I've been round the repair shops of transit authorities and water utilities, and they all tell me the same thing: short weld jobs on heavy parts that can't be moved, and too few welders. They want a collaborative arm for MIG/MAG welding on a cart with everything on board. One person rolls it up, shows it the seam by hand and starts it. The parts are tacked by hand, so it has to find the joint and follow it. They buy by tender, and together that's about 200 a year.

It carries 10 kg at the wrist, torch included, and reaches at least 1.25 m from the shoulder axis to the last wrist axis. The arm's foot has to move up and down at least 250 mm under power, and the torch must return to a taught point within 0.1 mm. We weld at up to 300 A, with 1.2 mm wire from standard 300 mm, 15 kg spools, gas from the shop line, and 400 V three-phase from a 32 A socket, 18 kW at most. The cart weighs no more than 400 kg, passes a doorway 1.2 m wide and 2.0 m high with the arm folded, and doesn't tip with the arm stretched out on any side. Expect grinding dust and spatter.

People stand right beside it. If someone hits stop or the power fails, arm and height must hold, and changing the height mustn't crush a finger or foot. The tenders ask for an ISO 9409-1-50-4-M6 tool flange and for repairs by the buyer's own fitters with hand tools. We're an ordinary machine builder: machining, printing, sheet metal, welding, painting and assembly in house, with suppliers for forgings, extrusions, castings, mouldings, rubber, springs, gears and electronics.

---

## What a stretched arm does to the cart

Links of 560 and 695 mm and a wrist offset of 163 mm put the last axis 1,418 mm from the shoulder. Stretched level, the 10 kg alone load J2 with 10 × 9.81 × 1.418 = 139 N m. The arm's own weight brings that to an estimated 333 N m, and J3 sees 171. The lift under the arm must take a tilting moment of about 405 N m.

Tipping is worst over the arm's end, with the castors swung inward. Arm and load then turn the cart with about 425 N m. Cabinet, power source, feeder and frames, some 210 kg with their centre 0.55 m inside the castors, hold it with 1,130 N m. The margin is 2.7 at rest, so the heavy units go to the far end and the middle.

## Main choices

| Choice | Taken | Alternative | Why it loses |
|---|---|---|---|
| Place of the arm | At one end of a 1,200 × 860 deck | In the middle | The deck's half length uses up 600 mm of reach |
| First axis | Leans out 45°; J2 stands 98 mm beyond the deck | Upright on the same seat | J2 stays 40 mm inside the edge |
| Lift guide | One hollow ram, 76.2 mm | Four 25.4 mm rods alone | Sliding rods bend separately: a fourteenth of the ram's stiffness |
| Lift screw | Ball screw, 5 mm lead | Plain screw | At an efficiency of 0.3 the motor lifts 0.8 kN; the load is about 1 kN |

The leaning axis has a price: J1 now carries gravity, about 333 × sin 45° = 235 N m.

## A lift that doesn't nod

The ram runs in two bushes with centres 126 mm apart. Each takes 405 / 0.126 = 3.2 kN, or 1.1 MPa over its 76.2 × 38.1 mm. Bending stress in the ram is about 15 MPa at its upper threads, so stiffness sets its size. I estimate 0.9 mrad of tilt, which moves a torch at full reach, 1.62 m from the ram, by 1.5 mm. The seam sensor has to correct that.

The ram alone squares the carriage. Four rods only stop it turning, and their bushes float to suit. The push tube floats under the carriage too, so the ball nut gets only thrust.

The 1.27 N m motor drives through a 24:40 belt: 1.27 × 40/24 × 2π / 0.005 × 0.9 = 2.4 kN. A ball screw runs back under load, and a belt can break, so a second brake sits on the screw itself. Its 4 N m hold 5 kN.

## Six closed joints and their torque

Each joint is a cartridge: strain wave reducer, frameless motor, brake, two encoders and drive board round a hollow shaft. The motor column below assumes an efficiency of 0.7.

| Axis | Needs, 10 kg at full reach | Reducer rated / highest average / peak | Motor gives |
|---|---|---|---|
| J1 | 235 N m | 178 / 281 / 459 | 361 |
| J2 | 333 N m | 178 / 281 / 459 | 361 |
| J3 | 171 N m | 87 / 140 / 217 | 202 |
| J4, the worst wrist axis | 27 N m, load centred at the flange | 40 / – / 82 | 87 |

J2 and J3 pass their highest averages. The 154 and 122 mm barrels take no larger reducer, and larger barrels would add weight at the elbow. With the 3.3 kg torch and sensor the loads fall to 241 and 116 N m, which is within the averages. The controller therefore limits how long a heavier tool stays at full reach. For a steady 10 kg, J3 needs J2's reducer (281 N m against 171) and J2 the next larger, both in wider barrels; the loads on J1 and J2, J2's motor and the tipping must then be worked out again.

A spring pushes the brake's pin between the arms of a star on the rotor. The star slips at 5.7 N m in J1 and J2, twice the 333 / 120 = 2.8 N m that the load puts there. If the pin falls in at speed, it stops only the light star.

The forearm is an 82.55 × 3.175 mm tube. At 171 N m it sees 11 MPa.

## Wire, current and cables

The feeder sits on a tray that tilts from 12° to 34°, and its torch bundle passes over a mast to the forearm. The 16 mm bundle can't pass the wrists' 12.7 mm cable tubes, so it stays outside, and software limits J1 and J4 to J6 to its slack.

Power, earth and bus leave the cabinet through steel trunking on the deck, rise in an energy chain and run from board to board through the hollow shafts. A filter fan and a door seal are meant to keep grinding dust out of the cabinet. Bellows close the lift's front and sides; their side pleats fold inward, where the rods' bushes leave them 25 mm. The model still draws 13 pleats of 22 mm, which deepen to 26.5 mm as the lift comes down and would rub on the bushes. The bellows must be ordered with 20 pleats of 20 mm: these get 22.3 mm deep at most and stay 2.7 mm clear.

## Materials and processes at 200 carts a year

| Pieces | Material | Process | What it asks of the shape |
|---|---|---|---|
| Deck, shelf, mast | S235 | Sawn tube, laser-cut plate, welded | Straight cuts; threads in thick pads |
| Cabinet, covers, feeder case | DC01 sheet | Laser, press brake | Flanges for stiffness; self-clinching nuts |
| Arm seat | S235 | Welded, then faced | Spare thickness on the plate |
| Guide and carriage plates | 6061, 7075 | Milled | Flat plates of 12.7 mm |
| Ram, rods | Hardened shaft steel | Faced, tapped | Threads in the soft core |
| Six link castings | A356 | Sand cast on one core, milled | 4 mm walls; stock at the seats |
| Rotor shafts, output flanges | 7075 | Turned, drilled | Round forms |
| Motor carriers, retaining plates | 6061 | Turned, drilled | Seats bored in one chucking |
| Joint caps | PC-ABS | Injection moulded | 1° of draft |
| Brake stars | Wear steel, 450 HB | Laser | Flat |
| Slide washer, lead combs | Acetal | Laser | Flat |

Reducers, motors, encoders, power source, torch, seam sensor, wire drive, castors and switchgear are bought.

## Building and repairing it

1. Weld the deck, bolt on the castors, and build the lift.
2. Add cabinet, power source and shelf before the arm, so that the cart can't tip.
3. Hang the bench-wired panel on its studs, then fit door, cradle, feeder and mast.
4. Add the arm's links from the base outward, each clocked by a dowel, then torch and sensor.
5. Plug in the joints' leads last, and close the caps.

Three screws open a cap and show the drive board. Wire is changed without tools. The absolute encoder's ring is bonded and needs a puller. The ram's bushes are bonded as well, and their housing is bonded into the guide plate, so all of these are changed together.

## Check against the brief

| Target | Verdict |
|---|---|
| 10 kg, torch included | Missed as a steady load at full reach, where it is 6 kg; 10 kg for short spells |
| Reach 1.25 m | Met: 1.418 m |
| Height 250 mm | Met: 294 mm between the limit switches |
| Return within 0.1 mm | To be tested: the ram's 0.04 mm of play is worth 0.04 × 1.62 / 0.126 = 0.5 mm up or down at the torch, and only the arm's weight takes it up. If it doesn't settle the same way each time, the bushes need a closer fit |
| Finds and follows the joint | Sensor fitted; to be tested |
| 300 A, 1.2 mm wire, 15 kg spool, shop gas | Met for wire, spool and gas, which runs from the source's inlet to the feeder's valve. Not shown for 300 A: source and torch are rated 350 A, but their makers must still name the duty cycle; how warm the 16 mm torch bundle gets is to be tested |
| 400 V, 18 kW | Met: source 16 kVA, arm about 0.6 kW while welding, controls 0.24 kW, lift 0.4 kW; 17.2 kVA in all at the source's full 350 A, or 25 A of the socket's 32 |
| 400 kg | Met by estimate, 300 to 350 kg; to be weighed |
| Doorway 1.2 × 2.0 m | Met: 1.03 m over stop button and a castor pedal turned outward; mast 1.80 m, elbow 1.74 m with the upper arm upright |
| No tipping | 2.7 at rest; hard stops to be tested |
| Holds after stop or power loss | Missed by the arm: the brakes hold about twice the load in the joints and five times in the lift, still to be tested, but at full reach J2 can let the torch sink by about 12 mm: its pin can land on an arm of the star, and the rotor then makes a sixth of a turn before the next arm stops it. Spring-applied friction brakes, which grip at any angle, must replace the pins; their room in the barrels has to be worked out |
| No crushed fingers or feet | Not assured yet at the lift itself: bellows close its front and its sides, which would otherwise let a hand under the carriage. With a shelf 710 mm wide, 19.4 mm would remain between posts and carriage; at 722 mm it is 322.9 − 297.5 = 25.4 mm, and 25.2 mm behind the carriage, over the 25 mm for a finger in ISO 13854. The 0.2 mm to spare don't cover the tolerances of welded frames: these must be added up, and the shelf's posts and screen set back by as much. The lower switch stops the ram 128 mm above the floor; the buffer touches at 120 mm, the least for a foot, and must be made taller by what it yields. The arm comes down with the lift, so it runs only while the enabling switch is held |
| People beside the arm | To be tested: contact forces of arm and torch. Open: the model has no screen against the arc's light and no fume extraction; the buyers must be asked what their shops provide |
| Rolled and led by one person | To be tested |
| Grinding dust and spatter | To be tested; the gaps beside the lift's posts and the feeder's slots are open, and must get brush strips and filter mats before release |
| ISO 9409-1-50-4-M6 | Met: four M6 on a 50 mm circle, 31.5 mm recess, 6 mm dowel |
| Repair with hand tools | Met for boards, caps and wire. What is bonded in the arm, such as the forearm tube, comes as a spare link with its joints built in, held by six or eight screws at each end and by plugs. Missed for the ram's bushes: they come in a new housing with a new guide plate, but the housing is bonded into the plate only on the cart, once both are screwed down, or the old frame would strain it; whether the buyer's fitters manage that bond is to be tested |

The model that follows doesn't have the new brakes, the larger reducers, the wider gaps and taller buffer at the lift, the brush strips or the filter mats yet, and I won't release it without them. The spare links and the ram's spare parts must be ready by the first delivery.

design.py (build123d, millimetres) builds the pieces and their assembly, and ends with product, the parts list, where each made piece names the folder of its shop programs. Its other words: bodies: what moves as one, the first standing still; joins: how the copies of a body hold; joints: a tree, each at 0 in the pose drawn; stops: copies that meet at the end of a range; couples: gears, screws, belts and cables; rolls: how it runs on the floor; cables: drawn only; order: each copy with the way it comes from, and how far; show: about six seconds of the product at work; along: threaded on before the wire is fixed; slings: cloth or cord fast to two bodies; yearly: how many are made in a year; spec: the ratings, loads, sizes and flows of such a product; drives: what moves each axis; tools: tool points with their payload. Part 1 of 6:

FILE: design.py
"""Cart-mounted welding cobot: a six-axis arm on a ball screw lift, with power source, cabinet, wire feeder and mast."""

import math
from collections import defaultdict, namedtuple
from dataclasses import dataclass
from itertools import cycle, groupby

from build123d import *


X, Y, Z = Vector(1, 0, 0), Vector(0, 1, 0), Vector(0, 0, 1)
PITCH = {3: 0.5, 4: 0.7, 5: 0.8, 6: 1, 8: 1.25, 10: 1.5, 12: 1.75}
CLEAR = {3: 3.4, 4: 4.5, 5: 5.5, 6: 6.6, 8: 9, 10: 11, 12: 13.5}
CAP_HEAD = {3: 5.5, 4: 7, 5: 8.5, 6: 10, 8: 13, 10: 16, 12: 18}  # ISO 4762
BUTTON_HEAD = {3: 5.7, 4: 7.6, 5: 9.5, 6: 10.5, 8: 14}  # ISO 7380
KEY = {3: 2.5, 4: 3, 5: 4, 6: 5, 8: 6, 10: 8, 12: 10}
SMALL_KEY = {3: 2, 4: 2.5, 5: 3, 6: 4, 8: 5}
CLINCH = {4: (5.4, 7.9, 2), 5: (6.4, 8.7, 2), 6: (8.7, 11, 4), 8: (10.5, 12.7, 5.5)}  # self-clinching nuts: hole, body, height
SUNK_HEAD = 2.24  # ISO 10642, in diameters
KEY_W, KEY_L, KEY_DEPTH = 5, 16, 3  # DIN 6885 A, for shafts of 12 to 17
THIN, SHEET, STOUT, PLATE, HEAVY, SLAB = 1.52, 3.04, 4.76, 6.35, 9.53, 12.7  # stock thicknesses

# ---- Deck
DECK_L, DECK_W = 1200, 860
RAIL, RAIL_WALL, RAIL_R = 38.1, 2.4, 4
CASTOR_H, WHEEL_D, WHEEL_W, TRAIL = 174, 150, 48, 37
CASTOR_PLATE, CASTOR_HOLES, CASTOR_T = (115, 105), (85, 80), 4
CASTOR_X, CASTOR_Y = 58, 372  # swivel axes: from the deck's ends, from its middle
FORK_W, FORK_T, RACE_D, RACE_H, AXLE = 54, 3, 76, 12, 12
PEDAL_PIVOT, PEDAL_TIP, PEDAL_TURN = (-68, -19), (-140, -38), 20
RAIL_Z = CASTOR_H + SLAB
DECK = RAIL_Z + RAIL + STOUT
DECK_INSET = 5
CROSS_RAILS = (396, 909, 1000)
RAIL_PAD_X, RAIL_PAD = 886, (128, 44)  # under the long rails, across the joints of a cross rail
DECK_WINDOWS, WINDOW_Y = ((420, 885), (933, 961)), 296

# ---- Cabinet; heights from the deck
CAB_X0, CAB_X1, CAB_Y, CAB_H = 19, 415, DECK_W / 2, 630
CAB_LIP, CAB_FOOT, DOOR_DEPTH = 22, 58, 17
CAB_BOLTS = [(x, side * (CAB_Y - 46)) for side in (-1, 1) for x in (70, 217, 364)]
VENT_AT, VENT, VENT_CUT, VENT_HOLES = (199, 132), (154, 114), (124, 92), (140, 100)
KEY_AT = (186, 318)
HOLDER_X, HOLDER_W, HOLDER_Z, HOLDER_TOP, HOLDER_DEPTH, HOLDER_T = 176, 160, 432, 600, 68, 2.28
HOLDER_SCREWS = [(HOLDER_X + side * 62, HOLDER_TOP - 16) for side in (-1, 1)]
PENDANT_X, PENDANT_W, PENDANT_H, PENDANT_T = 182, 326, 128, 52
GRIP_X, GRIP_Y, GRIP_SPAN, GRIP_H = 37, 336, 132, 48
HINGE_Z, HINGE_L, HINGE_D, DOOR_TURN = (120, 285, 500), 40, 12, 100
LOCK_AT = (CAB_Y - 45, CAB_H / 2)
DUCT_W, DUCT_H, DUCT_Y = 24, 122, (-386, 325)
PENDANT_GLAND, PENDANT_CABLE_D = (-385, 578), 9
COIL_HOOK_AT, COIL_R, COIL_TURNS = (-40, 540), 150, 4  # the pendant's cable hangs on the wall beside the power source
SILL_H, SEAL_W, SEAL_T, SEAL_WALL, SEAL_INSET = 24, 12, 24, 1.5, 7
CAM_L, CAM_W, CAM_T, CAM_RAMP = 35, 19, 4, (7, 2.5)
INLET_AT, ISOLATOR_AT, OUTLET_AT, INLET_HOLES, EARTH_AT = (200, 110), (200, 400), (200, 530), (60, 60), (215, 125)
CABINET_STUDS, DOOR_STUD, DECK_STUD = ((70, 230), (110, 90), (320, 200)), (-340, 230), (130, -310)  # earth straps
DOOR_LOOP, DECK_LOOP = 110, 60  # how far the straps reach from their studs; the door's stays slack with the door wide open
WALL_PORT, PORT_D, LANE, MAINS_GLAND, MAINS_D, ARM_CABLE_D = (112, 33), 56, 13, (372, 36), 12, 12
WALL_CABLES = {"screw brake": (-1, -1, 5), "lower switch": (-1, 0, 4), "motor": (0, -1, 8), "encoder": (0, 0, 6), "upper switch": (0, 1, 4),
               "arm": (1, -1, ARM_CABLE_D), "source": (1, 1, 6)}  # lane, tier and diameter

# ---- Control panel. Terminals and the trunking's slots lie on one grid of ways, at the pitch of modular switchgear, DIN 43880
MODULE, WAYS, EXIT_WAY, PANEL_Y0, TRUNK_Z, TERMINAL_DEPTH = 18, 38, 26, -370, (90, 320, 550), 30
BACKPLATE_T, BACKPLATE_Z, PANEL_SPACER, PANEL_STUDS = 1.9, (46, 594), 15, [(y, z) for y in (-320, 0, 320) for z in (58, 582)]
DIN_W, DIN_H, DIN_FOOT, DIN_T, DIN_WAYS, END_CLAMP = 35, 7.5, 27, 1, (15, 37), 8  # top-hat rail, EN 60715 TH 35-7.5
Trunk = namedtuple("Trunk", "width height t")
PANEL_TRUNK, DECK_TRUNK, TRUNK_SLOT, BARB = Trunk(40, 60, 1.5), Trunk(60, 50, 0.8), 12.5, 0.6
TRUNK_BOLTS, KNOCK_OUTS, KNOCK_OUT_D = (448, 972), (947, 975), 14  # along the deck's trunking; one knock-out is in its floor, one in its side
Device = namedtuple("Device", "row firsts ways height depth")  # firsts: the first way of each unit
DEVICES = {
    "Robot controller": Device(1, [0], 9, 150, 100),
    "Brake chopper": Device(1, [10], 3, 100, 110),
    "Safety relay": Device(1, [15], 3, 100, 115),
    "Contactor": Device(1, [18, 21], 3, 80, 90),
    "Branch breaker": Device(1, [24, 27], 3, 90, 72),
    "Main contactor": Device(1, [30], 3, 110, 115),
    "Main breaker": Device(1, [33], 4, 90, 72),
    "Arm supply": Device(0, [0], 8, 130, 150),
    "Lift drive": Device(0, [9], 5, 150, 150),
    "Arm breaker": Device(0, [15], 2, 90, 72),
    "Control supply": Device(0, [18], 4, 125, 115),
    "Fuse block": Device(0, [23], 4, 80, 64),
    "Arm terminals": Device(0, [27], 4, 60, 56),
    "Mains terminals": Device(0, [31], 2, 60, 56),
    "Earth bar": Device(0, [33], 4, 60, 56),
}
DEVICE_EAR = 8

# ---- Shelf, mast and handle bar
SHELF = DECK + CAB_H
SHELF_Y, SHELF_X1, SHELF_END = 361, 1038, 989  # its edge and its posts leave a finger's 25 to the lift's carriage, ISO 13854
SHELF_RAIL_Z = SHELF - SHEET - RAIL
POST_X, POST_Y = SHELF_X1 - RAIL / 2, SHELF_Y - RAIL / 2
POST_FOOT, POST_BOLTS = (112, 56), 46
SHELF_BOLTS = (-280, -95, 95, 280)
SHELF_PORT = (770, 0)
BAR_D, BAR_X0, BAR_X1, BAR_Y = 25.4, 468, 884, -406
BAR_Z = SHELF_RAIL_Z + RAIL / 2
HOOK_X0, HOOK_X1, HOOK_W = 912, 1022, 55
MAST, MAST_X, MAST_Y, MAST_TOP = 50.8, 876, -322, 1790
MAST_FOOT, MAST_BOLTS = (206, 64), [(x, y) for x in (-68, 68) for y in (-18, 18)]
GUSSET_W, GUSSET_H, GUSSET_HOLES, HANGER_L = 68, 135, (((29, 27), 30), ((20, 64), 18), ((14, 90), 10)), 140
CLIP_AT, CLIP_T, HOSE_CLIP, CORE_CLIP = (70, 38), 2, 18, 16  # P-clips, by their bore
SCREEN_Y = SHELF_Y - RAIL

# ---- Power source
SOURCE_X, SOURCE_W, SOURCE_Y0, SOURCE_Y1, SOURCE_Z0, SOURCE_H = 708, 345, -372, 360, 56, 440
SOURCE_KNEE, SOURCE_RAKE, SOURCE_CORNER = 245, 66, 30
SOURCE_BOLTS = [(SOURCE_X + x, y) for x in (-130, 130) for y in (-325, 325)]
SOURCE_INLET = (580, 190)  # on its back

# ---- Cradle and feeder: "along" runs up the tray's slope from its pivot, "over" stands square to it
CRADLE_Y, TRAY_SLOPE, TRAY_RANGE, TRAY_PIVOT = 238, 31, (12, 34), (281, 36)
CRADLE_X0, CRADLE_FOOT, CRADLE_BOLTS = 250, 44, (470, 700, 890)
ARC_R, SLOT_R, SLOT_W, WINDOW_R = 665, 645, 14, 605  # all struck about the pivot, so that the tray can swing
TIE_ANGLE, TIE_D, PIVOT_BUSH = 8, 15.875, (12, 5)
TRAY_SPAN, TRAY_TOP, TRAY_LIP = (-20, SLOT_R + 15), 18, 34
SKID_SPAN, SKID_TOP, SKID_FOOT, SKID_BOLTS, SKID_T = (140, 568), 58, 26, (170, 540), 2.28
FEEDER_SPAN, FEEDER_Y, FEEDER_TOP = (325, 568), 108, 202
HOOD_LOW, HOOD_SPLIT, HOOD_TURN, PIANO_HINGE, CATCH_AT = 34, 95, 191, (220, 10, 4), 442  # the hinge: length, leaf, knuckle
LOUVRES = [(358, 182), (358, 163), (485, 182), (485, 163), (380, 113), (380, 94), (380, 75), (505, 113), (505, 94), (505, 75)]
WIRE_OVER, FEED_AT, VALVE_AT = 125, 465, (365, -45)
FEEDER_PORTS, FEEDER_PORT_D, WIRE_PORT = {"lead": (547, 0), "control": (FEED_AT, -10), "gas": (365, 10)}, 24, 12
FEEDER_BUTTONS = [(side * 24, 76) for side in (-1, 1)]  # wire inch and gas test
SPOOL_AT, COVER_R, COVER_TAIL, COVER_Y, COVER_WINDOW = (18, 232), 166, ((232, 215), (292, 60)), 95, (183, 218)
SPOOL_ARM_BOLTS = [(s, 40) for s in (195, 230, 265)]
LID_DEPTH, LID_LAP, LID_HINGE_OFF, LID_TURN, LATCH_W, LATCH_PIN, LATCH_TURN = 30, 10, 6, 120, 24, (5, 6), 10

# ---- Lift
LIFT_X0, LIFT_X1, LIFT_Y, GUIDE_TOP = 1008, 1196, 295, 484
LIFT_DOWN, LIFT_UP, SWITCH_TRIP = 292, 18, 8  # the switches trip this far before the ends
CARRIAGE_X0, CARRIAGE_Z = 1020, 905
ROD_D, RODS = 25.4, [(x, y) for y in (-250, 250) for x in (1046, 1140)]
BUSH_D, BUSH_H, BUSH_FLANGE, BUSH_PCD, BUSH_FLOAT = 40, 104, 62, 51, 0.4
LINER_D, LINER_L, LINER_Z, GUIDE_FLOAT = 34, 20, BUSH_H - 13, 3
ROD_SEAT, ROD_STOP_D, ROD_SCREW = 4, 34, 12
ROD_Z0 = GUIDE_TOP - SLAB - LIFT_UP
WALL_H = GUIDE_TOP - SLAB - DECK
WALL_BOLTS, CASING_ROWS, CASING_BOLTS, STRIP_BOLTS = (1022, 1093, 1178), (40, 200), (-270, -90, 90, 270), (-270, 0, 270)
LIFT_GUSSET_X, LIFT_GUSSET_W = 1095, 116
BELLOWS_T, PLEAT_DEPTH, PLEATS = 1, 22, 13
BELLOWS_X0, SIDE_BOLTS, SIDE_STRIP = 1022, (1061, 1135), (148, 12)  # along the lift's sides
SCREW_AT, SCREW_D, SCREW_LEAD = (1092, 0), 25, 5
RAM_AT, RAM_D, RAM_BORE, RAM_Z0 = (SCREW_AT[0], 135), 76.2, 57.15, 412  # under the arm's base; at its lowest it leaves a foot's 120 over the floor
RAM_SCREW, RAM_PCD = 5, 65  # the threads lie in the soft core, under the hardened skin
HOUSING_D, HOUSING_BORE, HOUSING_TOP, RAM_BUSH_D, RAM_BUSH_L = 107.95, 88.9, 596, 92.075, 38.1
LOWER_BUSH_Z = RAM_Z0 + LIFT_UP + 2
DRIVE_SPACER, DRIVE_PLATE = 40, (110, 280)
DRIVE_Z = DECK + DRIVE_SPACER + HEAVY
DRIVE_BOLTS = [(SCREW_AT[0] + x, y) for x in (-42, 42) for y in (-197, 57)]
SCREW_SHOULDER, SCREW_THREAD, NUT_Z, NUT_PCD, NUT_D, NUT_FLANGE = DRIVE_Z + 37, 387, 640, 51, 40, 62
MOTOR_TEETH, SCREW_TEETH, BELT_PITCH, BELT_CENTRES, BELT_SETTING = 24, 40, 5, 144.4, 4
PULLEY_Z = DRIVE_Z - 16
PUSH_TUBE_D, PUSH_TUBE_BORE, SLIDE_T, PUSH_SCREW = 63.5, 38.1, 3, (8, 16, 6)  # the shoulder screws: diameter, length, thread
SCREW_BRAKE_D, SCREW_BRAKE_L, SCREW_BRAKE_PCD, BRAKE_JOURNAL = 84, 41, 72, 15
BRAKE_PLATE, BRAKE_PLATE_BOLTS = (-60, 60, -180, 46), [(SCREW_AT[0] + x, y) for x in (-50, 50) for y in (-160, 25)]
BRAKE_Z = DECK - 2 * STOUT
CHAIN_AT, CHAIN_R, CHAIN_Z, CHAIN_DROP = (1023, 210), 45, 446, 80  # the energy chain's fixed end, its bend, and its moving end under the carriage
CHAIN_W, CHAIN_H, CHAIN_BORE, CHAIN_PITCH, CHAIN_LINKS, CHAIN_FOOT, CHAIN_HOLES, CHAIN_BRACKET_T = 22, 19, 14, 20, 10, 4, 33, 2.28
CABLE_PORT, ARM_PORT_D, RISER_D, PLUG_THREAD, PLUG_SPAN = (CHAIN_AT[0] + 2 * CHAIN_R, CHAIN_AT[1]), 40, 18, 32, (-54, 22)
MOTOR_CLIPS, MOTOR_CLIP_Z = (40, -80), 26
SKIRT = 60  # hangs past the shelf's edge, so that nothing shears there
SEAT_EDGE, SEAT_L, CHEEKS = (1210, 930), 205, (-LIFT_Y + 13, LIFT_Y - 13)
RIBS, RIB_PORT = (RAM_AT[1] - 46, RAM_AT[1] + 46), (CABLE_PORT[0], 960)  # either side of the ram
CHEEK_BOLTS, SEAT_BACK_ROWS = (1036, 1150), (25, 95)

# ---- Arm
J1_TILT, BASE_Y, BASE_FROM_EDGE = 45, RAM_AT[1], 70
BASE_D, BASE_H, BASE_FLANGE, BASE_PCD, SEAT_MARGIN = 190, 85, 14, 170, 2
SHOULDER_HEIGHT, UPPER_ARM, FOREARM = 194, 560, 695
WAIST_BRANCH, WAIST_REAR = 117, 114
SHOULDER_REAR, ELBOW_REAR, ELBOW_SET_BACK, ARM_MIDDLE = 267, 220, 8, -111  # along the barrels
ARM_ROWS = ((146, 188), (141, 174), (132, 160), (124, 147), (118, 137), (114, 130), (114, 130))  # thickness and width, at even steps
ARM_FULLNESS = 2.7
ELBOW_L, ELBOW_CROWN, ELBOW_EDGE, ELBOW_BRANCH_Z, ELBOW_BRANCH = 148, 6, 30, 78, 82
WRIST_FRONT, WRIST_REAR, WRIST_BRANCH = 72, 104, 90
TUBE_D, TUBE_WALL, SPIGOT_L, GLUE_GAP = 82.55, 3.175, 40, 0.15
TUBE_CLIPS = (210, 400)  # on the far side
TUBE_RING = 8  # the dark ring at the tube's wrist end
CAP_DRAFT, BOSS_D, BOSS_BORE, LENS_T, LIGHT_RING = 1, 13, 9, 2, (92, 102)
LENS_WINDOW, LIGHT_BRIDGE, LAMP_FOOT, STATUS_LAMP = 42, 28, 3, (32, 44.5, 3)  # the lamp: bore, diameter, height
CAST_WALL, CAP_WALL, SEAM_SLANT, GASKET_T, GASKET_GAP = 4, 2.5, 25, 3, 2
SEAT_RING, BAND_T, SINK_BELOW = 17, 2, 0.4
STACK_R, STACK_ANGLES, STANDOFF, STANDOFF_ANGLES = 31, (90, 210, 330), 25, (72, 192, 312)  # the cap's posts, and the standoffs under the retaining plate
RETAINER_D, RETAINER_T, STEADY_W = 74, 5, 4
BOARD_T, BOARD_SPACER, PAD_D, PAD_BORE, PAD_T, PAD_SQUEEZE = 1.6, 3, 53, 26, 1, 0.2
TAG_T, TAG_REACH, TAG_H, TAG_WAYS = 0.8, 7, 13, {"branch": (90, -90), "tube": (330, 90)}  # earth tags, by where their core goes: the post's angle, and the tag's from it
BRAKE_ANGLE, READER_ANGLE, LEAD_ANGLE, SEAT_DOWEL_ANGLE = 150, 270, 30, 15
BRAKE_STROKE, SOLENOID_L, SOLENOID_END, SOLENOID_HOLES = 2.8, 18, 6, 22
STAR_T, STAR_ARMS, LINING_T, CLUTCH_SPRING, CLUTCH_T, BRAKE_ROOM = 1.52, 6, 1, 2, 1.9, 10.5
READER, READER_HOLES, READER_GAP, ABS_RING_L, RING_KEY = (12, 22, 10), 15, 0.4, 11, (3, 0.5)  # the keyway: width and depth
FLANGE_RELIEF, TUBE_PRESS = 1.6, 0.03
LEAD_BUSH_L, LEAD_BUSH_WALL, COMB_POST, COMB_T, COMB_SPOKE = 6, 1.5, 15, 3, 8
BEARING_W, CARRIER_END = 7, 10
SEAT_DOWEL, DOWEL = (3, 8), (4, 12)  # diameter and length
CLOCK_PIN, CLOCK_SLOT, MASTER_HOLE = 2.5, DOWEL[0] + 0.03, (3, 4)  # how far a dowel stands out of each output flange's rim, and its keyway; the mastering holes' diameter and depth
SIGNAL_PLUG_H, LEAD_D, WRIST_LEAD_D, LEAD_GAP, LEAD_PINCH, BUNDLE_D = 7, 3.5, 2.6, 1.3, 0.2, 16
ELBOW_RANGE = [-250, 70]
RATINGS = {32: (120, 178, 459, 120), 25: (120, 87, 217, 180), 20: (100, 40, 82, 180)}

# ---- Tool; from the flange's face
FLANGE_H, FLANGE_FLOOR, ISO_PCD, ISO_RECESS, ISO_DOWEL = 38, 14, 50, 31.5, 6  # ISO 9409-1-50-4-M6
INSULATOR_D, INSULATOR_T, INSULATOR_PCD, INSULATOR_SINK = 84, 14, 66, 9
TORCH_X, TORCH_D, BRACKET_X, CLAMP_W, CLAMP_H, CLAMP_Z, CLAMP_GAP = 88, 46, 51, 70, 36, -82, 1
CLAMP_BOLTS, SADDLE_BOLTS = [(y, z) for y in (-28, 28) for z in (-9, 9)], [(y, 0) for y in (-18, 18)]
NECK_D, NECK_Z, NECK_R, NECK_BEND, NOZZLE_L = 18, -224, 90, 55, 150
SENSOR_OFF, SENSOR_W, SENSOR_CLAMP_AT, SENSOR_BOLTS = 22, 46, 14, 14
SENSOR_COVER_SCREWS = [(32, 34), (-39, 34), (-58, 130), (2, 130)]

# The power connectors, mated: across, along the board's radius, high with their solder cups; the pitch and number of their cores, the rows of pins, and their holes and pegs in the board
Plug = namedtuple("Plug", "name width depth height pitch cores rows hole pegs")
XT60, XT30 = Plug("Bus plug XT60", 15.6, 8.2, 28.5, 7.2, 2, 1, 4.5, []), Plug("Bus plug XT30", 10.2, 5.2, 19, 5, 2, 1, 1.8, [])
MEGA_FIT = Plug("Motor plug 6", 17.8, 12, 24, 5.7, 3, 2, 1.8, [(5.62, 8.18, 1.8)])
MICRO_FIT = Plug("Motor plug 3", 12.6, 5.6, 17, 3, 3, 1, 1.02, [(-1.96, side * 6, 1.27) for side in (-1, 1)])

# The two circuit boards. Their sockets all face the cap: radius, angle about the joint, and plug if they carry power
Board = namedtuple("Board", "name d hole sockets")
DRIVE_BOARD = Board("Drive board", 96, 23, {
    "motor": (38.3, 30, MEGA_FIT), "in": (41, 127, XT60), "on": (41, 168, XT60), "wrist": (42, 192, XT30), "CAN in": (42.5, 105), "CAN on": (42.5, 147.5),
    "brake": (31, 147), "lamp": (42.5, 226), "rotor encoder": (42.5, 258), "output encoder": (42.5, 282)})
WRIST_BOARD = Board("Wrist board", 80, 18, {
    "motor": (35, 30, MICRO_FIT), "in": (34.5, 116, XT30), "on": (34.5, 162, XT30), "CAN in": (35, 137), "CAN on": (35, 184),
    "brake": (27, 148), "rotor encoder": (34.5, 268), "output encoder": (34.5, 300), "tool": (34.5, 236)})

# The two locking solenoids: diameters of pin, guide nose and can
Brake = namedtuple("Brake", "name pin nose d")
ARM_BRAKE, WRIST_BRAKE = Brake("Brake", 6, 9, 16), Brake("Wrist brake", 4, 7, 12)


@dataclass(frozen=True, eq=False)
class Drive:
    """One size of joint. z runs toward the output, from the seat of the reducer's flange."""

    size: int
    barrel: float
    band: float  # length of the socket that takes the output flange
    radial: tuple  # the socket's screws: thread, length, count
    flange_d: float  # the reducer, to the catalogue
    flange_t: float
    pcd: float
    bolt: tuple  # thread, length
    body: float
    depth: float
    out_z: float
    in_z: float
    bore: float
    shaft: float
    out_d: float
    out_pcd: float
    out_bolt: tuple  # thread, length, count, grip
    in_d: float
    in_pcd: float
    in_bolt: tuple
    stator: float  # the motor, to the catalogue
    stack: float
    coils: float
    gap_d: float
    rotor_bore: float
    rim: float
    slots: int
    carrier_d: float
    carrier_t: float
    tail: float
    tube: float
    shaft_bore: float
    tube_bore: float
    journal: float  # the cable tube's far end, and the outside of its bearing
    steady_d: float
    clutch_d: float
    lead_d: float  # of the leads in its cable tube
    brake: Brake
    board: Board

    def __post_init__(self):
        hub_z = self.in_z - self.in_bolt[1] + self.in_bolt[0] + 6.5
        wall_z = hub_z - BRAKE_ROOM
        back_z = wall_z - CARRIER_END
        retainer_z = back_z - STANDOFF
        board_z = retainer_z - RETAINER_T - BOARD_SPACER
        vars(self).update(
            r=self.barrel / 2, nose=self.out_z - 1, skirt_z=self.flange_t + self.bolt[0] + 1,
            stator_z=self.in_z - 4.5 - self.stack, hub_z=hub_z, wall_z=wall_z, back_z=back_z, retainer_z=retainer_z,
            board_z=board_z, board_top=board_z - BOARD_T, tube_z=board_z - BOARD_T - 2, code_z=retainer_z + 2, code_d=self.journal + 10, pin_r=(self.clutch_d + self.brake.pin) / 2 + 1,
            spigot_d=self.in_pcd + CAP_HEAD[self.in_bolt[0]], clutch_z=hub_z - STAR_T - CLUTCH_SPRING, comb_z=board_z - BOARD_T - TAG_T - COMB_POST - COMB_T,
            bearing_d=self.tail + 12, ring_d=self.tail + 8, lead_r=(self.stator + self.gap_d) / 4 - 1, edge_r=max(self.board.d, self.carrier_d) / 2 + 3.5,
        )


LARGE = Drive(32, 154, 16, (6, 20, 8), 147, 11, 132, (5, 25), 115, 32.5, 25, -39.5, 36, 44, 97, 72, (5, 16, 12, 10), 54, 45, (4, 45), 115, 25, 6.5, 87, 72, 2.8, 24, 121, 5, 30, 22.225, 24, 17.462, 20, 27, 60, LEAD_D, ARM_BRAKE, DRIVE_BOARD)
MEDIUM = Drive(25, 122, 14, (5, 16, 8), 115, 9, 102, (4, 20), 90, 27.5, 21, -33.5, 29, 35, 76, 57, (4, 12, 12, 7), 42, 35.5, (3, 40), 85, 23, 5.5, 63, 51, 2.2, 18, 95, 4, 25, 19.05, 21, 14.287, 17, 23, 49, WRIST_LEAD_D, ARM_BRAKE, DRIVE_BOARD)
SMALL = Drive(20, 102, 12, (4, 16, 6), 95, 8, 84, (3, 20), 74, 25.5, 19, -31.5, 21, 26, 62, 46, (4, 12, 8, 7), 34, 27.5, (3, 35), 70, 18, 5, 51, 40, 2, 18, 78, 4, 20, 15.875, 17, 12.7, 15, 21, 38, WRIST_LEAD_D, WRIST_BRAKE, WRIST_BOARD)

Cap = namedtuple("Cap", "drive top short post lens")  # top: z of its face; short: its length on the branch's side; post: length of the three under it
WAIST_BRANCH_Z = LARGE.nose - (SHOULDER_HEIGHT - BASE_H - 1)
WRIST_BRANCH_Z = SMALL.nose - WRIST_FRONT
WAIST_CAP = Cap(LARGE, WAIST_BRANCH_Z - WAIST_REAR, 28, 40, 80)
SHOULDER_CAP = Cap(LARGE, LARGE.nose - SHOULDER_REAR, 30, 80, 36)
ELBOW_CAP = Cap(MEDIUM, MEDIUM.nose - ELBOW_REAR, 30, 40, 36)
WRIST_CAP = Cap(SMALL, WRIST_BRANCH_Z - WRIST_REAR, 37, 15, 0)


# ======== Modelling helpers

Bore = namedtuple("Bore", "at along d depth thread sink fit", defaults=(0, 0, ""))  # thread: tapped length; fit: "flat" bottom, "ream" through, blind for a "dowel", or "fine" pitch


def sin(degrees):
    return math.sin(math.radians(degrees))


def cos(degrees):
    return math.cos(math.radians(degrees))


def polar(r, angle, z=0):
    return Vector(r * cos(angle), r * sin(angle), z)


def circle_of(count, d, z=0, start=0):
    return [polar(d / 2, start + k * 360 / count, z) for k in range(count)]


def grid(size, at=(0, 0)):
    return [(at[0] + i * size[0] / 2, at[1] + k * size[1] / 2) for i in (-1, 1) for k in (-1, 1)]


def facing(at, way):
    return Location(Plane(origin=Vector(at), z_dir=way))


def frame(at, x, z):
    return Location(Plane(origin=Vector(at), x_dir=x, z_dir=z))


def drilled(points, along, d, depth, sink=0, fit=""):
    return [Bore(Vector(p), along, d, depth, 0, sink, fit) for p in points]


def tapped(points, along, m, thread, through=False, fit=""):
    return [Bore(Vector(p), along, m, thread if through else thread + 3 * PITCH[m], thread, 0, fit) for p in points]


def clinched(points, along, m):
    """Self-clinching nuts that lie on the sheet at the points, with their shanks along the way given."""
    return [Bore(Vector(p), along, m, 0) for p in points]


def cut_nut_holes(nuts, t):
    cut_holes([nut._replace(d=CLINCH[nut.d][0], depth=t) for nut in nuts])


def moved(bores, place):
    return [b._replace(at=(place * Pos(b.at)).position, along=(place * Pos(b.along)).position - place.position) for b in bores]


def cut_holes(bores):
    """Cuts the holes into the part that is being built. A thread stands at its major diameter."""
    tools = []
    for b in bores:
        mouth = Plane(origin=b.at, z_dir=b.along)
        rim = [(b.sink / 2, 0), (b.d / 2, (b.sink - b.d) / 2)] if b.sink else [(b.d / 2, 0)]
        core = (b.d - PITCH.get(b.d, 0)) / 2
        floor = [(b.d / 2, b.thread), (core, b.thread), (core, b.depth)] if 0 < b.thread < b.depth else [(b.d / 2, b.depth)]
        outline = Wire.make_polygon([(r, 0, z) for r, z in [(0, 0), *rim, *floor, (0, b.depth + 0.3 * b.d * (b.fit == "dowel"))]])
        tools.append(mouth * Solid.revolve(Face(outline), 360, Axis.Z))
    add(tools, mode=Mode.SUBTRACT)


def outline(*points, radius=0):
    with BuildSketch() as sketch:
        Polygon(*points, align=None)
        if radius:
            fillet(sketch.vertices(), radius)
    return sketch.sketch


def symmetric(half):
    """An outline from its right half, which runs from the middle's one end to the other."""
    return outline(*half, *[(-a, b) for a, b in half[::-1]])


def oblong(a0, a1, b0, b1, radius=0):
    return outline((a0, b0), (a1, b0), (a1, b1), (a0, b1), radius=radius)


def discs(points, d):
    with BuildSketch() as sketch:
        with Locations(*points):
            Circle(d / 2)
    return sketch.sketch


def slots(points, length, width, angle=0):
    with BuildSketch() as sketch:
        with Locations(*points):
            SlotOverall(length, width, rotation=angle)
    return sketch.sketch


def folded(points, t, radius=0):
    """The section of a sheet whose middle runs through the points, bent at an inside radius of one thickness unless another is given."""
    points, radius = [Vector(p) for p in points], radius or t
    ways = [(b - a).normalized() for a, b in zip(points, points[1:])]
    pairs = list(zip([ways[0], *ways], [*ways, ways[-1]]))
    mitres = [Z.cross(a + b) * (t / 2 / (1 + a.dot(b))) for a, b in pairs]
    left, right = [p + m for p, m in zip(points, mitres)], [p - m for p, m in zip(points, mitres)]
    with BuildSketch() as sketch:
        Polygon(*left, *right[::-1], align=None)
        for k, (a, b) in list(enumerate(pairs))[1:-1]:
            inner, outer = (left[k], right[k]) if a.cross(b).Z > 0 else (right[k], left[k])
            fillet(sketch.vertices().sort_by_distance(outer)[0], radius + t)
            fillet(sketch.vertices().sort_by_distance(inner)[0], radius)
    return sketch.sketch


def along_x(sketch, x0, x1, mode=Mode.ADD):
    """Extrudes a sketch drawn in (y, z)."""
    extrude(Plane.YZ.offset(x0) * sketch, x1 - x0, dir=X, mode=mode)


def along_y(sketch, y0, y1, mode=Mode.ADD):
    """Extrudes a sketch drawn in (x, z)."""
    extrude(Plane.XZ.offset(-y0) * sketch, y1 - y0, dir=Y, mode=mode)


def along_z(sketch, z0, z1, mode=Mode.ADD):
    extrude(Plane.XY.offset(z0) * sketch, z1 - z0, dir=Z, mode=mode)


def along_frame(place, sketch, z0, z1, mode=Mode.ADD):
    """Extrudes a sketch drawn in the (x, y) of place."""
    extrude(Plane(place).offset(z0) * sketch, z1 - z0, dir=place.z_axis.direction, mode=mode)


def turn(profile, place=Location(), mode=Mode.ADD):
    """Revolves (radius, z) points about the z of place."""
    revolve(place * (Plane.XZ * outline(*profile)), Axis(place), mode=mode)


def broken(profile):
    """A profile whose (radius, z, chamfer) corners are replaced by their chamfers."""
    out = []
    for k, p in enumerate(profile):
        for q in (profile[k - 1], profile[(k + 1) % len(profile)]) if len(p) > 2 else ():
            f = p[2] / math.dist(p[:2], q[:2])
            out.append((p[0] + (q[0] - p[0]) * f, p[1] + (q[1] - p[1]) * f))
        out += [p] * (len(p) == 2)
    return out


def ring(bore, d, z0, z1):
    return [(bore / 2, z0), (d / 2, z0), (d / 2, z1), (bore / 2, z1)]


def hexagon(across):
    with BuildSketch() as sketch:
        RegularPolygon(across / 2, 6, major_radius=False)
    return sketch.sketch


def make_turned(profile, holes=()):
    with BuildPart() as part:
        turn(profile)
        if holes:
            cut_holes(holes)
    return part.part


def make_box_tube(length, side=RAIL, holes=()):
    with BuildPart() as tube:
        with BuildSketch():
            RectangleRounded(side, side, RAIL_R)
            RectangleRounded(side - 2 * RAIL_WALL, side - 2 * RAIL_WALL, RAIL_R - RAIL_WALL, mode=Mode.SUBTRACT)
        extrude(amount=length)
        if holes:
            cut_holes(holes)
    return tube.part


# ======== Standard fasteners


def shank(m, length, top=0):
    return [(0, -length), (0.4 * m, -length), (m / 2, 0.1 * m - length), (m / 2, top)]


def make_cap_screw(m, length):
    with BuildPart() as screw:
        turn([*shank(m, length), (CAP_HEAD[m] / 2, 0), (CAP_HEAD[m] / 2, 0.9 * m), (CAP_HEAD[m] / 2 - 0.1 * m, m), (0, m)])
        along_z(hexagon(KEY[m]), 0.45 * m, m, Mode.SUBTRACT)
    return screw.part


def make_button_screw(m, length):
    r, h = BUTTON_HEAD[m] / 2, 0.55 * m
    with BuildPart() as screw:
        turn([*shank(m, length), (r, 0), (r, 0.15 * h), (0.9 * r, 0.42 * h), (0.7 * r, 0.75 * h), (0.45 * r, h), (0, h)])
        along_z(hexagon(SMALL_KEY[m]), 0.35 * h, h, Mode.SUBTRACT)
    return screw.part


def make_sunk_screw(m, length):
    with BuildPart() as screw:
        turn([*shank(m, length, (1 - SUNK_HEAD) * m / 2), (SUNK_HEAD * m / 2, 0), (0, 0)])
        along_z(hexagon(SMALL_KEY[m]), -0.4 * m, 0, Mode.SUBTRACT)
    return screw.part


def make_set_screw(m, length):
    with BuildPart() as screw:
        turn([*shank(m, length), (0, 0)])
        along_z(hexagon(m / 2), -0.4 * length, 0, Mode.SUBTRACT)
    return screw.part


def make_dowel(d, length):
    return make_turned(broken([(0, 0), (d / 2, 0, 0.6), (d / 2, length, 0.6), (0, length)]))


def make_shoulder_screw(d, length, m):
    with BuildPart() as screw:
        turn([*shank(m, length + 11, -length), (d / 2, -length), (d / 2, 0), (6.5, 0), (6.5, 5), (6, 5.5), (0, 5.5)])
        along_z(hexagon(4), 2.2, 5.5, Mode.SUBTRACT)
    return screw.part


def make_key():
    """DIN 6885 A; it lies along z, and x points out of the shaft from the keyway's floor."""
    with BuildPart() as key:
        along_x(slots([(0, 0)], KEY_L, KEY_W, 90), 0, KEY_W)
    return key.part


def make_standoff(length):
    with BuildPart() as standoff:
        along_z(hexagon(7), 0, length)
        turn([*shank(4, 10), (0, 0)])
        turn(ring(0, 4, length - 10, length), mode=Mode.SUBTRACT)
    return standoff.part


def make_clinch_nut(m):
    hole, body, height = CLINCH[m]
    return make_turned([(m / 2, -0.9), (hole / 2, -0.9), (hole / 2, 0), (body / 2, 0), (body / 2, height), (m / 2, height)])


def make_rivet_nut():  # drawn before its neck is upset
    return make_turned([(2.8, 1), (5, 1), (5, 0), (3.5, 0), (3.5, -12), (2.5, -12), (2.5, -6.5), (2.8, -6.5)])


def make_weld_stud(m, length, foot, height):
    return make_turned([(0, 0), (foot / 2, 0), (foot / 2, height), (m / 2, height), (m / 2, length), (0, length)])


def make_washer(bore, d, t):
    return make_turned(ring(bore, d, 0, t))


def make_nut(thread, across, height=5):
    with BuildPart() as nut:
        along_z(hexagon(across), 0, height)
        turn(ring(0, thread, 0, height), mode=Mode.SUBTRACT)
    return nut.part


# ======== Joint cartridges


def reducer_output_holes(j):
    m, _, count, _ = j.out_bolt
    return tapped(circle_of(count, j.out_pcd, j.out_z), -Z, m, 1.5 * m, through=True)


def reducer_input_holes(j):
    return tapped(circle_of(6, j.in_pcd, j.in_z), Z, j.in_bolt[0], 5.5, through=True)


def flange_dowel(j, z):
    return polar(j.out_pcd / 2, 180 / j.out_bolt[2], z)


def seat_dowel(j, z):
    return polar(j.pcd / 2, SEAT_DOWEL_ANGLE, z)


def make_reducer_housing(j):
    """Circular spline and outer race of the crossed roller bearing."""
    cavity = j.out_d / 2 + 0.45
    profile = [(j.shaft / 2 + 0.45, -j.depth), (j.body / 2, -j.depth, 0.8), (j.body / 2, 0), (j.flange_d / 2, 0), (j.flange_d / 2, j.flange_t),
               (j.body / 2, j.flange_t), (j.body / 2, j.nose, 0.8), (cavity, j.nose), (cavity, 2), (j.shaft / 2 + 0.45, 2)]
    return make_turned(broken(profile), drilled(circle_of(12, j.pcd), Z, j.bolt[0] + 0.5, j.flange_t))


def make_reducer_output(j):
    return make_turned(ring(j.shaft + 0.9, j.out_d, 2.3, j.out_z), reducer_output_holes(j) + drilled([flange_dowel(j, j.out_z)], -Z, DOWEL[0] - 0.02, DOWEL[1] / 2))


def make_reducer_input(j):
    """The wave generator's hollow shaft."""
    collar = -j.depth - 0.4
    profile = [(j.bore / 2, j.in_z), (j.in_d / 2, j.in_z), (j.in_d / 2, collar), (j.shaft / 2, collar), (j.shaft / 2, j.out_z + 1), (j.bore / 2, j.out_z + 1)]
    return make_turned(profile, reducer_input_holes(j))


def make_stator(j):
    outer, inner = j.stator / 2 - j.rim, j.gap_d / 2 + 1.3
    with BuildPart() as stator:
        turn(ring(j.gap_d, j.stator, 0, j.stack))
        turn(broken([(inner, -j.coils, 1.5), (outer, -j.coils, 1.5), (outer, j.stack + j.coils, 1.5), (inner, j.stack + j.coils, 1.5)]))
        with Locations((0, 0, -j.coils), (0, 0, j.stack + j.coils)):
            with PolarLocations((outer + inner) / 2, j.slots, start_angle=LEAD_ANGLE + 180 / j.slots):
                Box(outer - inner + 2, 1.2, 1.5 * j.coils, mode=Mode.SUBTRACT)  # between the coils
    return stator.part


def make_rotor(j):
    outer = j.gap_d / 2 - 0.6
    with BuildPart() as rotor:
        turn(ring(j.rotor_bore, 2 * outer, -2, j.stack + 2))
        with Locations((0, 0, j.stack / 2)):
            with PolarLocations(outer, j.slots + 2):
                Box(4, 0.6, j.stack + 4, mode=Mode.SUBTRACT)  # between the magnets
    return rotor.part


def rotor_shaft_profile(j):
    front, shoulder, end = j.in_z + 3, j.stator_z + j.stack + 2, j.back_z - 11
    seat, journal, pilot = (j.rotor_bore - 0.04) / 2, (j.tail + 0.014) / 2, (j.in_d + 0.03) / 2
    return broken([
        (j.shaft_bore / 2, end), (j.tail / 2 - 0.25, end, 0.3), (j.tail / 2 - 0.25, j.back_z + 2), (journal, j.back_z + 2.5), (journal, j.wall_z),
        (j.tail / 2 + 0.8, j.wall_z), (j.tail / 2 + 0.8, j.clutch_z), (j.spigot_d / 2, j.clutch_z, 0.3), (j.spigot_d / 2, j.hub_z + LINING_T),
        (seat, j.hub_z + LINING_T, 0.4), (seat, shoulder), (seat + 1.5, shoulder), (seat + 1.5, front, 0.4),
        (pilot, front, 0.4), (pilot, j.in_z), (j.shaft_bore / 2, j.in_z)])


def rotor_shaft_holes(j):
    return drilled(circle_of(6, j.in_pcd, j.clutch_z), Z, j.in_bolt[0] + 0.7, j.in_z - j.clutch_z)


def make_rotor_shaft(j):
    return make_turned(rotor_shaft_profile(j), rotor_shaft_holes(j))


def make_brake_star(j):
    """The brake's pin falls between two of its arms. With a friction of 0.35 on the lining and 0.1 on the spring, it holds 5.7, 2.6 and 0.64 N m by size:
    about twice the loaded arm's weight at the rotor, and less than the reducer bears for a moment. If the pin falls in at speed the rotor slips on,
    and the pin stops only the star, which is therefore thin and narrow: at full speed it carries 0.29, 0.37 and 0.08 J."""
    root, tip = j.brake.pin / 2 + 1, j.brake.pin / 2 - 1
    with BuildPart() as star:
        with BuildSketch():
            Circle(j.clutch_d / 2)
            with PolarLocations(0, STAR_ARMS, start_angle=BRAKE_ANGLE + 180 / STAR_ARMS):
                add(outline((j.clutch_d / 2 - 1, -root), (j.pin_r + 2, -tip), (j.pin_r + 2, tip), (j.clutch_d / 2 - 1, root)))
            fillet(vertices(), 0.8)
            Circle(j.spigot_d / 2 + 0.15, mode=Mode.SUBTRACT)
        extrude(amount=STAR_T)
    return star.part


def make_brake_lining(j):
    return make_turned(ring(j.spigot_d + 0.4, j.clutch_d, 0, LINING_T))


def make_clutch_spring(j):  # its waves are left off
    return make_turned(ring(j.spigot_d + 0.4, j.clutch_d, 0, CLUTCH_SPRING))


def clutch_plate_holes(j):
    return drilled(circle_of(6, j.in_pcd, CLUTCH_T), -Z, CLEAR[j.in_bolt[0]], CLUTCH_T)


def make_clutch_plate(j):
    """Screwed down on the rotor shaft's spigot, it presses the spring on the star."""
    return make_turned(ring(j.tail + 1.9, j.clutch_d, 0, CLUTCH_T), clutch_plate_holes(j))


def carrier_profile(j):
    pilot, stator = (j.body + 0.04) / 2, (j.stator + 0.04) / 2
    room, seat, outer = j.stator / 2 - j.rim + 1, (j.bearing_d + 0.03) / 2, j.carrier_d / 2 - 0.02
    step = [(pilot, -j.depth - 1), (stator, -j.depth - 1, 0.5)] if j.body > j.stator else []
    return broken([
        (seat - 2.5, j.back_z), (outer - 0.5, j.back_z, 1), (outer - 0.5, -j.carrier_t - SEAT_RING - 2), (outer, -j.carrier_t - SEAT_RING), (outer, -j.carrier_t),
        (j.flange_d / 2, -j.carrier_t, 0.5), (j.flange_d / 2, 0, 0.3), (pilot, 0, 0.6), *step, (stator, j.stator_z), (room, j.stator_z), (room, j.wall_z),
        (seat, j.wall_z, 0.5), (seat, j.wall_z - BEARING_W - 1), (seat - 2.5, j.wall_z - BEARING_W - 1)])


def either_side(r, angle, apart, z):
    return [polar(r, angle, z) + polar(side * apart / 2, angle + 90) for side in (-1, 1)]


def reader_screws(ring_d, z):
    return either_side(ring_d / 2 + READER_GAP + 7, READER_ANGLE, READER_HOLES, z)


def stack_points(z, angles=STACK_ANGLES):
    return [polar(STACK_R, a, z) for a in angles]


def carrier_holes(j):
    screws = either_side(j.pin_r, BRAKE_ANGLE, SOLENOID_HOLES, j.back_z) + reader_screws(j.ring_d, j.back_z)
    return (tapped(screws, Z, 3, CARRIER_END, through=True) + tapped(stack_points(j.back_z, STANDOFF_ANGLES), Z, 4, CARRIER_END, through=True)
            + drilled([seat_dowel(j, 0)], -Z, SEAT_DOWEL[0] + 0.02, j.carrier_t, fit="ream")
            + drilled([polar(j.pin_r, BRAKE_ANGLE, j.back_z)], Z, j.brake.nose, CARRIER_END, fit="ream")
            + drilled([polar(j.lead_r, LEAD_ANGLE, j.back_z)], Z, 7, CARRIER_END)
            + drilled(circle_of(12, j.pcd), -Z, CLEAR[j.bolt[0]], j.carrier_t))


def make_motor_carrier(j):
    return make_turned(carrier_profile(j), carrier_holes(j))


def make_tail_bearing_inner(j):
    return make_turned(ring(j.tail, j.tail + 3.8, 0, BEARING_W))


def make_tail_bearing_outer(j):
    return make_turned(ring(j.tail + 4, j.bearing_d, 0, BEARING_W))


def make_wave_washer(j):  # its waves are left off
    return make_turned(ring(round(0.83 * j.bearing_d), j.bearing_d - 0.4, 0, 1))


def make_brake_solenoid(brake):
    """Its steel nose sits in the motor carrier. The pin runs in the nose and in the can's far end."""
    bore, room, nose, end = brake.pin / 2 + 0.03, brake.pin / 2 + 1.2, brake.nose / 2 - 0.015, SOLENOID_END - SOLENOID_L
    with BuildPart() as solenoid:
        turn(broken([(0, -SOLENOID_L), (brake.d / 2, -SOLENOID_L, 0.5), (brake.d / 2, 0), (nose, 0), (nose, CARRIER_END, 0.5), (0, CARRIER_END)]))
        along_z(slots([(0, 0)], SOLENOID_HOLES + 8, 9, 90), -2, 0)
        turn([(0, -SOLENOID_L), (bore, -SOLENOID_L), (bore, end), (room, end), (room, -2), (bore, -2), (bore, CARRIER_END), (0, CARRIER_END)], mode=Mode.SUBTRACT)
        cut_holes(drilled(either_side(0, 0, SOLENOID_HOLES, 0), -Z, CLEAR[3], 2))
    return solenoid.part


def make_brake_pin(brake):
    """The solenoid's plunger, drawn in; a spring inside pushes it out when the current fails. It bends over its whole length, and at 1500 MPa
    stores 0.44 J, or 0.19 J in a wrist: more than the star brings."""
    r, end, tip = brake.pin / 2, SOLENOID_END - SOLENOID_L, CARRIER_END + BRAKE_ROOM - STAR_T - 1
    return make_turned(broken([(0, -SOLENOID_L), (r, -SOLENOID_L), (r, end), (r + 1, end), (r + 1, -2 - BRAKE_STROKE), (r, -2 - BRAKE_STROKE), (r, tip, 0.3), (0, tip)]))


def make_rotor_encoder_ring(j):
    return make_turned(ring(j.tail - 0.45, j.ring_d, 0, 8))


def make_output_encoder_ring(j):
    """It slides on from the cap's side, up to the shoulder of the cable tube's journal. Its nib clocks it in the keyway, and a medium-strength
    retaining compound, which a puller breaks, takes up the play."""
    bore, half, depth = j.journal / 2 + 0.02, RING_KEY[0] / 2 - 0.03, RING_KEY[1] - 0.1
    with BuildPart() as code:
        turn(broken([(bore, 0), (j.code_d / 2, 0), (j.code_d / 2, ABS_RING_L), (bore, ABS_RING_L, 0.2)]))
        along_z(oblong(-j.journal / 2 - 1, depth - j.journal / 2, -half, half), 0, ABS_RING_L - RING_KEY[0])
    return code.part


def reader_holes(threaded):
    points = either_side(7, 0, READER_HOLES, 0)
    return tapped(points, Z, 3, 9, through=True) if threaded else drilled(points, Z, CLEAR[3], READER[2])


def make_encoder_reader(threaded):
    with BuildPart() as reader:
        along_z(oblong(0, READER[0], -READER[1] / 2, READER[1] / 2, 1.5), 0, READER[2])
        cut_holes(reader_holes(threaded))
    return reader.part


def make_board(board):
    """It is fitted upside down, so its angles are the joint's, mirrored."""
    with BuildPart() as plate:
        with BuildSketch():
            Circle(board.d / 2)
            Circle(board.hole / 2, mode=Mode.SUBTRACT)
            with PolarLocations(STACK_R, 3, start_angle=STACK_ANGLES[0]):
                Circle(2.15, mode=Mode.SUBTRACT)
            for r, angle, plug in (socket for socket in board.sockets.values() if len(socket) == 3):
                pins = [((row - (plug.rows - 1) / 2) * plug.pitch, across, plug.hole) for row in range(plug.rows) for across in plug_cores(plug)]
                for out, across, d in pins + plug.pegs:
                    with Locations(polar(r + out, 180 - angle) + polar(across, 270 - angle)):
                        Circle(d / 2, mode=Mode.SUBTRACT)
        extrude(amount=BOARD_T)
    return plate.part


def plug_cores(plug):
    return [(k - (plug.cores - 1) / 2) * plug.pitch for k in range(plug.cores)]


def make_plug(plug):
    """The socket on the board and the plug in it; x points along the board's radius."""
    with BuildPart() as pair:
        along_z(oblong(-plug.depth / 2, plug.depth / 2, -plug.width / 2, plug.width / 2, 1), 0, plug.height - 4)
        along_z(discs([(0, y) for y in plug_cores(plug)], 0.7 * plug.pitch), plug.height - 4, plug.height)
    return pair.part


def make_heat_pad():
    return make_turned(ring(PAD_BORE, PAD_D, 0, PAD_T))


def make_earth_tag():
    """A ring terminal with its barrel bent up."""
    with BuildPart() as tag:
        along_z(discs([(0, 0)], 8) + oblong(0, TAG_REACH + 2.2, -2.2, 2.2) - discs([(0, 0)], 4.3), 0, TAG_T)
        along_z(discs([(TAG_REACH, 0)], 4.2), TAG_T, TAG_H)
    return tag.part


STEADY_BOSS, PAD_SEAT = 1.5, -RETAINER_T - BOARD_SPACER + PAD_T - PAD_SQUEEZE


def retainer_profile(j):
    boss, seat = j.code_d / 2 + READER_GAP, j.steady_d / 2 - 0.005
    return broken([
        (seat - 0.8, PAD_SEAT), (PAD_D / 2, PAD_SEAT), (PAD_D / 2, -RETAINER_T), (RETAINER_D / 2, -RETAINER_T, 0.5), (RETAINER_D / 2, 0, 0.5), (boss, 0), (boss, STEADY_BOSS),
        (seat, STEADY_BOSS, 0.3), (seat, STEADY_BOSS - STEADY_W), (seat - 0.8, STEADY_BOSS - STEADY_W)])


READER_SEAT, HEAD_SEAT = PAD_SEAT + 3.4, 2.4 - RETAINER_T  # floors of the counterbores


def retainer_holes(j):
    screws, reader = stack_points(-RETAINER_T, STANDOFF_ANGLES), reader_screws(j.code_d, PAD_SEAT)
    return (tapped(stack_points(-RETAINER_T), Z, 4, RETAINER_T, through=True) + drilled(screws, Z, CLEAR[4], RETAINER_T) + drilled(screws, Z, 8.5, HEAD_SEAT + RETAINER_T, fit="flat")
            + drilled(reader, Z, CLEAR[3], -PAD_SEAT) + drilled(reader, Z, 6, READER_SEAT - PAD_SEAT, fit="flat"))

def make_retaining_plate(j):
    """The seat of the cable tube's bearing and the boss that the encoder's reader is pushed against are turned together, and so set the reading gap.
    The raised face on its other side takes the bridge's heat, which the aluminium standoffs lead on to the motor carrier."""
    return make_turned(retainer_profile(j), retainer_holes(j))


def make_tube_bearing_inner(j):
    return make_turned(ring(j.journal, (j.journal + j.steady_d) / 2 - 0.2, 0, STEADY_W))


def make_tube_bearing_outer(j):
    return make_turned(ring((j.journal + j.steady_d) / 2 + 0.2, j.steady_d, 0, STEADY_W))


def radial_ways(j):
    return circle_of(j.radial[2], 2, start=180 / j.radial[2])


def output_flange_profile(j):
    top, pilot, tube = j.out_z + j.band, (j.out_d + 0.03) / 2, j.journal / 2
    return broken([
        (tube, j.out_z + FLANGE_RELIEF, 0.2), (j.shaft / 2 + 1, j.out_z + FLANGE_RELIEF), (j.shaft / 2 + 1, j.out_z), (pilot, j.out_z), (pilot, j.out_z - 0.7), (j.body / 2 + 0.5, j.out_z - 0.7),
        (j.body / 2 + 0.5, j.skirt_z, 0.4), (j.pcd / 2 - 0.02, j.skirt_z, 0.8), (j.pcd / 2 - 0.02, top, 0.8), (tube, top, 0.5)])


def output_flange_holes(j):
    m, _, count, grip = j.out_bolt
    points, reach = circle_of(count, j.out_pcd, j.out_z + j.band), j.radial[1] - (j.r - BAND_T - j.pcd / 2) + 2.5
    radial = [b for way in radial_ways(j) for b in tapped([way * (j.pcd / 2) + Z * (j.out_z + j.band / 2)], -way, j.radial[0], reach)]
    dowel = drilled([flange_dowel(j, j.out_z + j.band)], -Z, DOWEL[0] + 0.02, j.band, fit="ream")
    clock = drilled([(-j.pcd / 2, 0, j.out_z + j.band / 2)], X, DOWEL[0] - 0.02, DOWEL[1] - CLOCK_PIN + 1, fit="dowel")
    return drilled(points, -Z, CLEAR[m], j.band) + drilled(points, -Z, CAP_HEAD[m] + 1, j.band - grip, fit="flat") + radial + dowel + clock


def make_output_flange(j):
    return make_turned(output_flange_profile(j), output_flange_holes(j))


def cable_tube_profile(j):
    bore, journal, seat = j.tube_bore / 2, j.journal / 2 + 0.005, (j.journal + TUBE_PRESS) / 2
    shoulder, collar, front = j.code_z + ABS_RING_L, j.out_z + FLANGE_RELIEF, j.out_z + j.band
    return broken([(bore, j.tube_z, 0.3), (journal, j.tube_z, 0.4), (journal, shoulder), (j.tube / 2, shoulder), (j.tube / 2, collar), (seat, collar), (seat, front, 0.4), (bore, front, 0.3)])


def ring_keyway(j):
    """The two ends of the middle of its floor; the first lies beyond the tube."""
    return [Vector(RING_KEY[1] - j.journal / 2, 0, z) for z in (j.tube_z - RING_KEY[0], j.code_z + ABS_RING_L - RING_KEY[0])]


def make_cable_tube(j):
    """It is pressed into the output flange up to its shoulder, in a jig that lines the keyway up with the dowel in the flange's rim."""
    start, end = ring_keyway(j)
    with BuildPart() as tube:
        turn(cable_tube_profile(j))
        along_x(slots([(0, (start.Z + end.Z) / 2)], end.Z - start.Z + RING_KEY[0], RING_KEY[0], 90), -j.tube, end.X, Mode.SUBTRACT)
    return tube.part


def make_lead_bush(j):
    """Lines a mouth of the cable tube. It is slit, so that it goes round the leads once their plugs have passed."""
    r, wall = j.tube_bore / 2, LEAD_BUSH_WALL
    with BuildPart() as bush:
        turn(broken([(r - wall, -LEAD_BUSH_L, 0.6), (r + 0.04, -LEAD_BUSH_L, 0.4), (r + 0.04, 0), (j.journal / 2, 0), (j.journal / 2, wall), (r - wall, wall)]))
        fillet(bush.edges().filter_by(GeomType.CIRCLE).group_by(Axis.Z)[-1].sort_by(SortBy.RADIUS)[0], 2)
        along_z(oblong(0, j.journal, -0.15, 0.15), -LEAD_BUSH_L, wall, Mode.SUBTRACT)
    return bush.part


def tube_lane(j, k):
    """Where each of the four leads lies in the cable tube."""
    return polar((j.lead_d + LEAD_GAP) * sin(45), (135, 225, 45, 315)[k])


def branch_lead_d(j):
    return WRIST_LEAD_D if j is SMALL else LEAD_D


def branch_lane(j, k):
    """Where each of the four leads passes the board's edge."""
    return Vector(j.edge_r, (k - 1.5) * (branch_lead_d(j) + LEAD_GAP))


def lamp_feet():
    return [polar(sum(STATUS_LAMP[:2]) / 4, angle) for angle in STACK_ANGLES]


def make_lead_comb(j):
    """Each lead is pushed through a slit into a hole that pinches it, so that twist and pull end here and don't reach the plugs."""
    half, post, pitch = COMB_SPOKE / 2, stack_points(0)[-1], branch_lead_d(j) + LEAD_GAP
    leads = [(tube_lane(j, k), j.lead_d, -90) for k in range(4)] + [(branch_lane(j, k), branch_lead_d(j), 0) for k in range(4)]
    with BuildPart() as comb:
        with BuildSketch():
            Circle(11)
            with PolarLocations(STACK_R / 2, 3, start_angle=STACK_ANGLES[0]):
                SlotCenterToCenter(STACK_R, COMB_SPOKE + 1)
            add([oblong(0, j.edge_r, -half, half), oblong(post.X, j.edge_r, post.Y - half, post.Y + half - 1), oblong(j.edge_r - 7, j.edge_r + 3, post.Y - half, 2 * pitch + 2)])
            Circle(j.edge_r + 2.5, mode=Mode.INTERSECT)
            add(discs(stack_points(0), 4.3), mode=Mode.SUBTRACT)
            if j is LARGE:
                add(discs(lamp_feet(), LAMP_FOOT), mode=Mode.SUBTRACT)
            for at, d, way in leads:
                add([discs([at], d - LEAD_PINCH), slots([at + polar(8, way)], 16, 0.6 * d, way)], mode=Mode.SUBTRACT)
        extrude(amount=COMB_T)
    return comb.part


def make_lip_seal(j):
    bore, outer, z0, z1 = j.pcd / 2 - 0.1, j.flange_d / 2 + 0.3, j.skirt_z + 0.5, j.nose
    return make_turned([(outer, z0), (outer, z1), (bore + 1, z1), (bore, z1 - 3), (bore + 1, z1 - 4), (bore + 2, z1 - 1.5), (outer - 1.5, z1 - 1.5), (outer - 1.5, z0)])


def band_profile(j):
    return broken([(j.r - BAND_T - 0.1, -j.band), (j.r + 0.4, -j.band, 0.6), (j.r + 0.4, 0, 0.6), (j.r - BAND_T - 0.1, 0)])


def make_joint_band(j):
    return make_turned(band_profile(j))


# ======== Caps


def seam(cap, shift=0):
    """The slanted joint between a barrel and its cap; its z points into the housing."""
    middle = cap.top + cap.short + cap.drive.r * sin(SEAM_SLANT) / cos(SEAM_SLANT)
    return Plane(Pos(Z=middle) * Rot(Y=SEAM_SLANT)).offset(shift)


def dome(cap, inset):
    """Half the section of a cap's skin, or of a skin inset from it. Its skirt has the barrel's radius at the middle of the seam."""
    def skirt(z):
        return (cap.drive.r - inset + (z - seam(cap).origin.Z) * sin(CAP_DRAFT), z)

    top, knee = cap.top + inset, skirt(cap.top + cap.short - 2)
    rim = (knee[0] - 0.09 * cap.drive.r, top)
    with BuildSketch() as sketch:
        with BuildLine():
            Polyline(knee, skirt(0), (0, 0), (0, top), rim)
            TangentArc(knee, rim, tangent=(-sin(CAP_DRAFT), -1))
        make_face()
        fillet(sketch.vertices().group_by(Axis.Y)[0].sort_by(Axis.X)[-1], 0.2 * cap.drive.r - inset)
    return Plane.XZ * sketch.sketch


def post_top(cap):
    return cap.drive.comb_z - cap.post


def lens_outline(cap, grow=0):
    half = cap.lens / 2 + grow
    return oblong(-half, half, -half, half, half - 12) if cap.lens > 2 * STACK_R else discs([(0, 0)], 2 * half)


def light_ring_outline(grow=0):
    inner, outer = ((d - WAIST_CAP.lens) / 2 for d in LIGHT_RING)
    return lens_outline(WAIST_CAP, outer + grow) - lens_outline(WAIST_CAP, inner - grow)


def lamp_windows():
    """The status lamp shines through these on the lens and on the ring round it."""
    bridges = [slots([(0, 0)], 2 * LIGHT_RING[1], LIGHT_BRIDGE, angle) for angle in (0, 90)]
    return light_ring_outline(-1) - bridges + discs([(0, 0)], LENS_WINDOW)


def boss_cone(d, z0, z1):
    """d is its diameter at the cap's face; it narrows from there."""
    return [(0, z0), (d / 2, z0), (d / 2 - (z1 - z0) * sin(CAP_DRAFT), z1), (0, z1)]
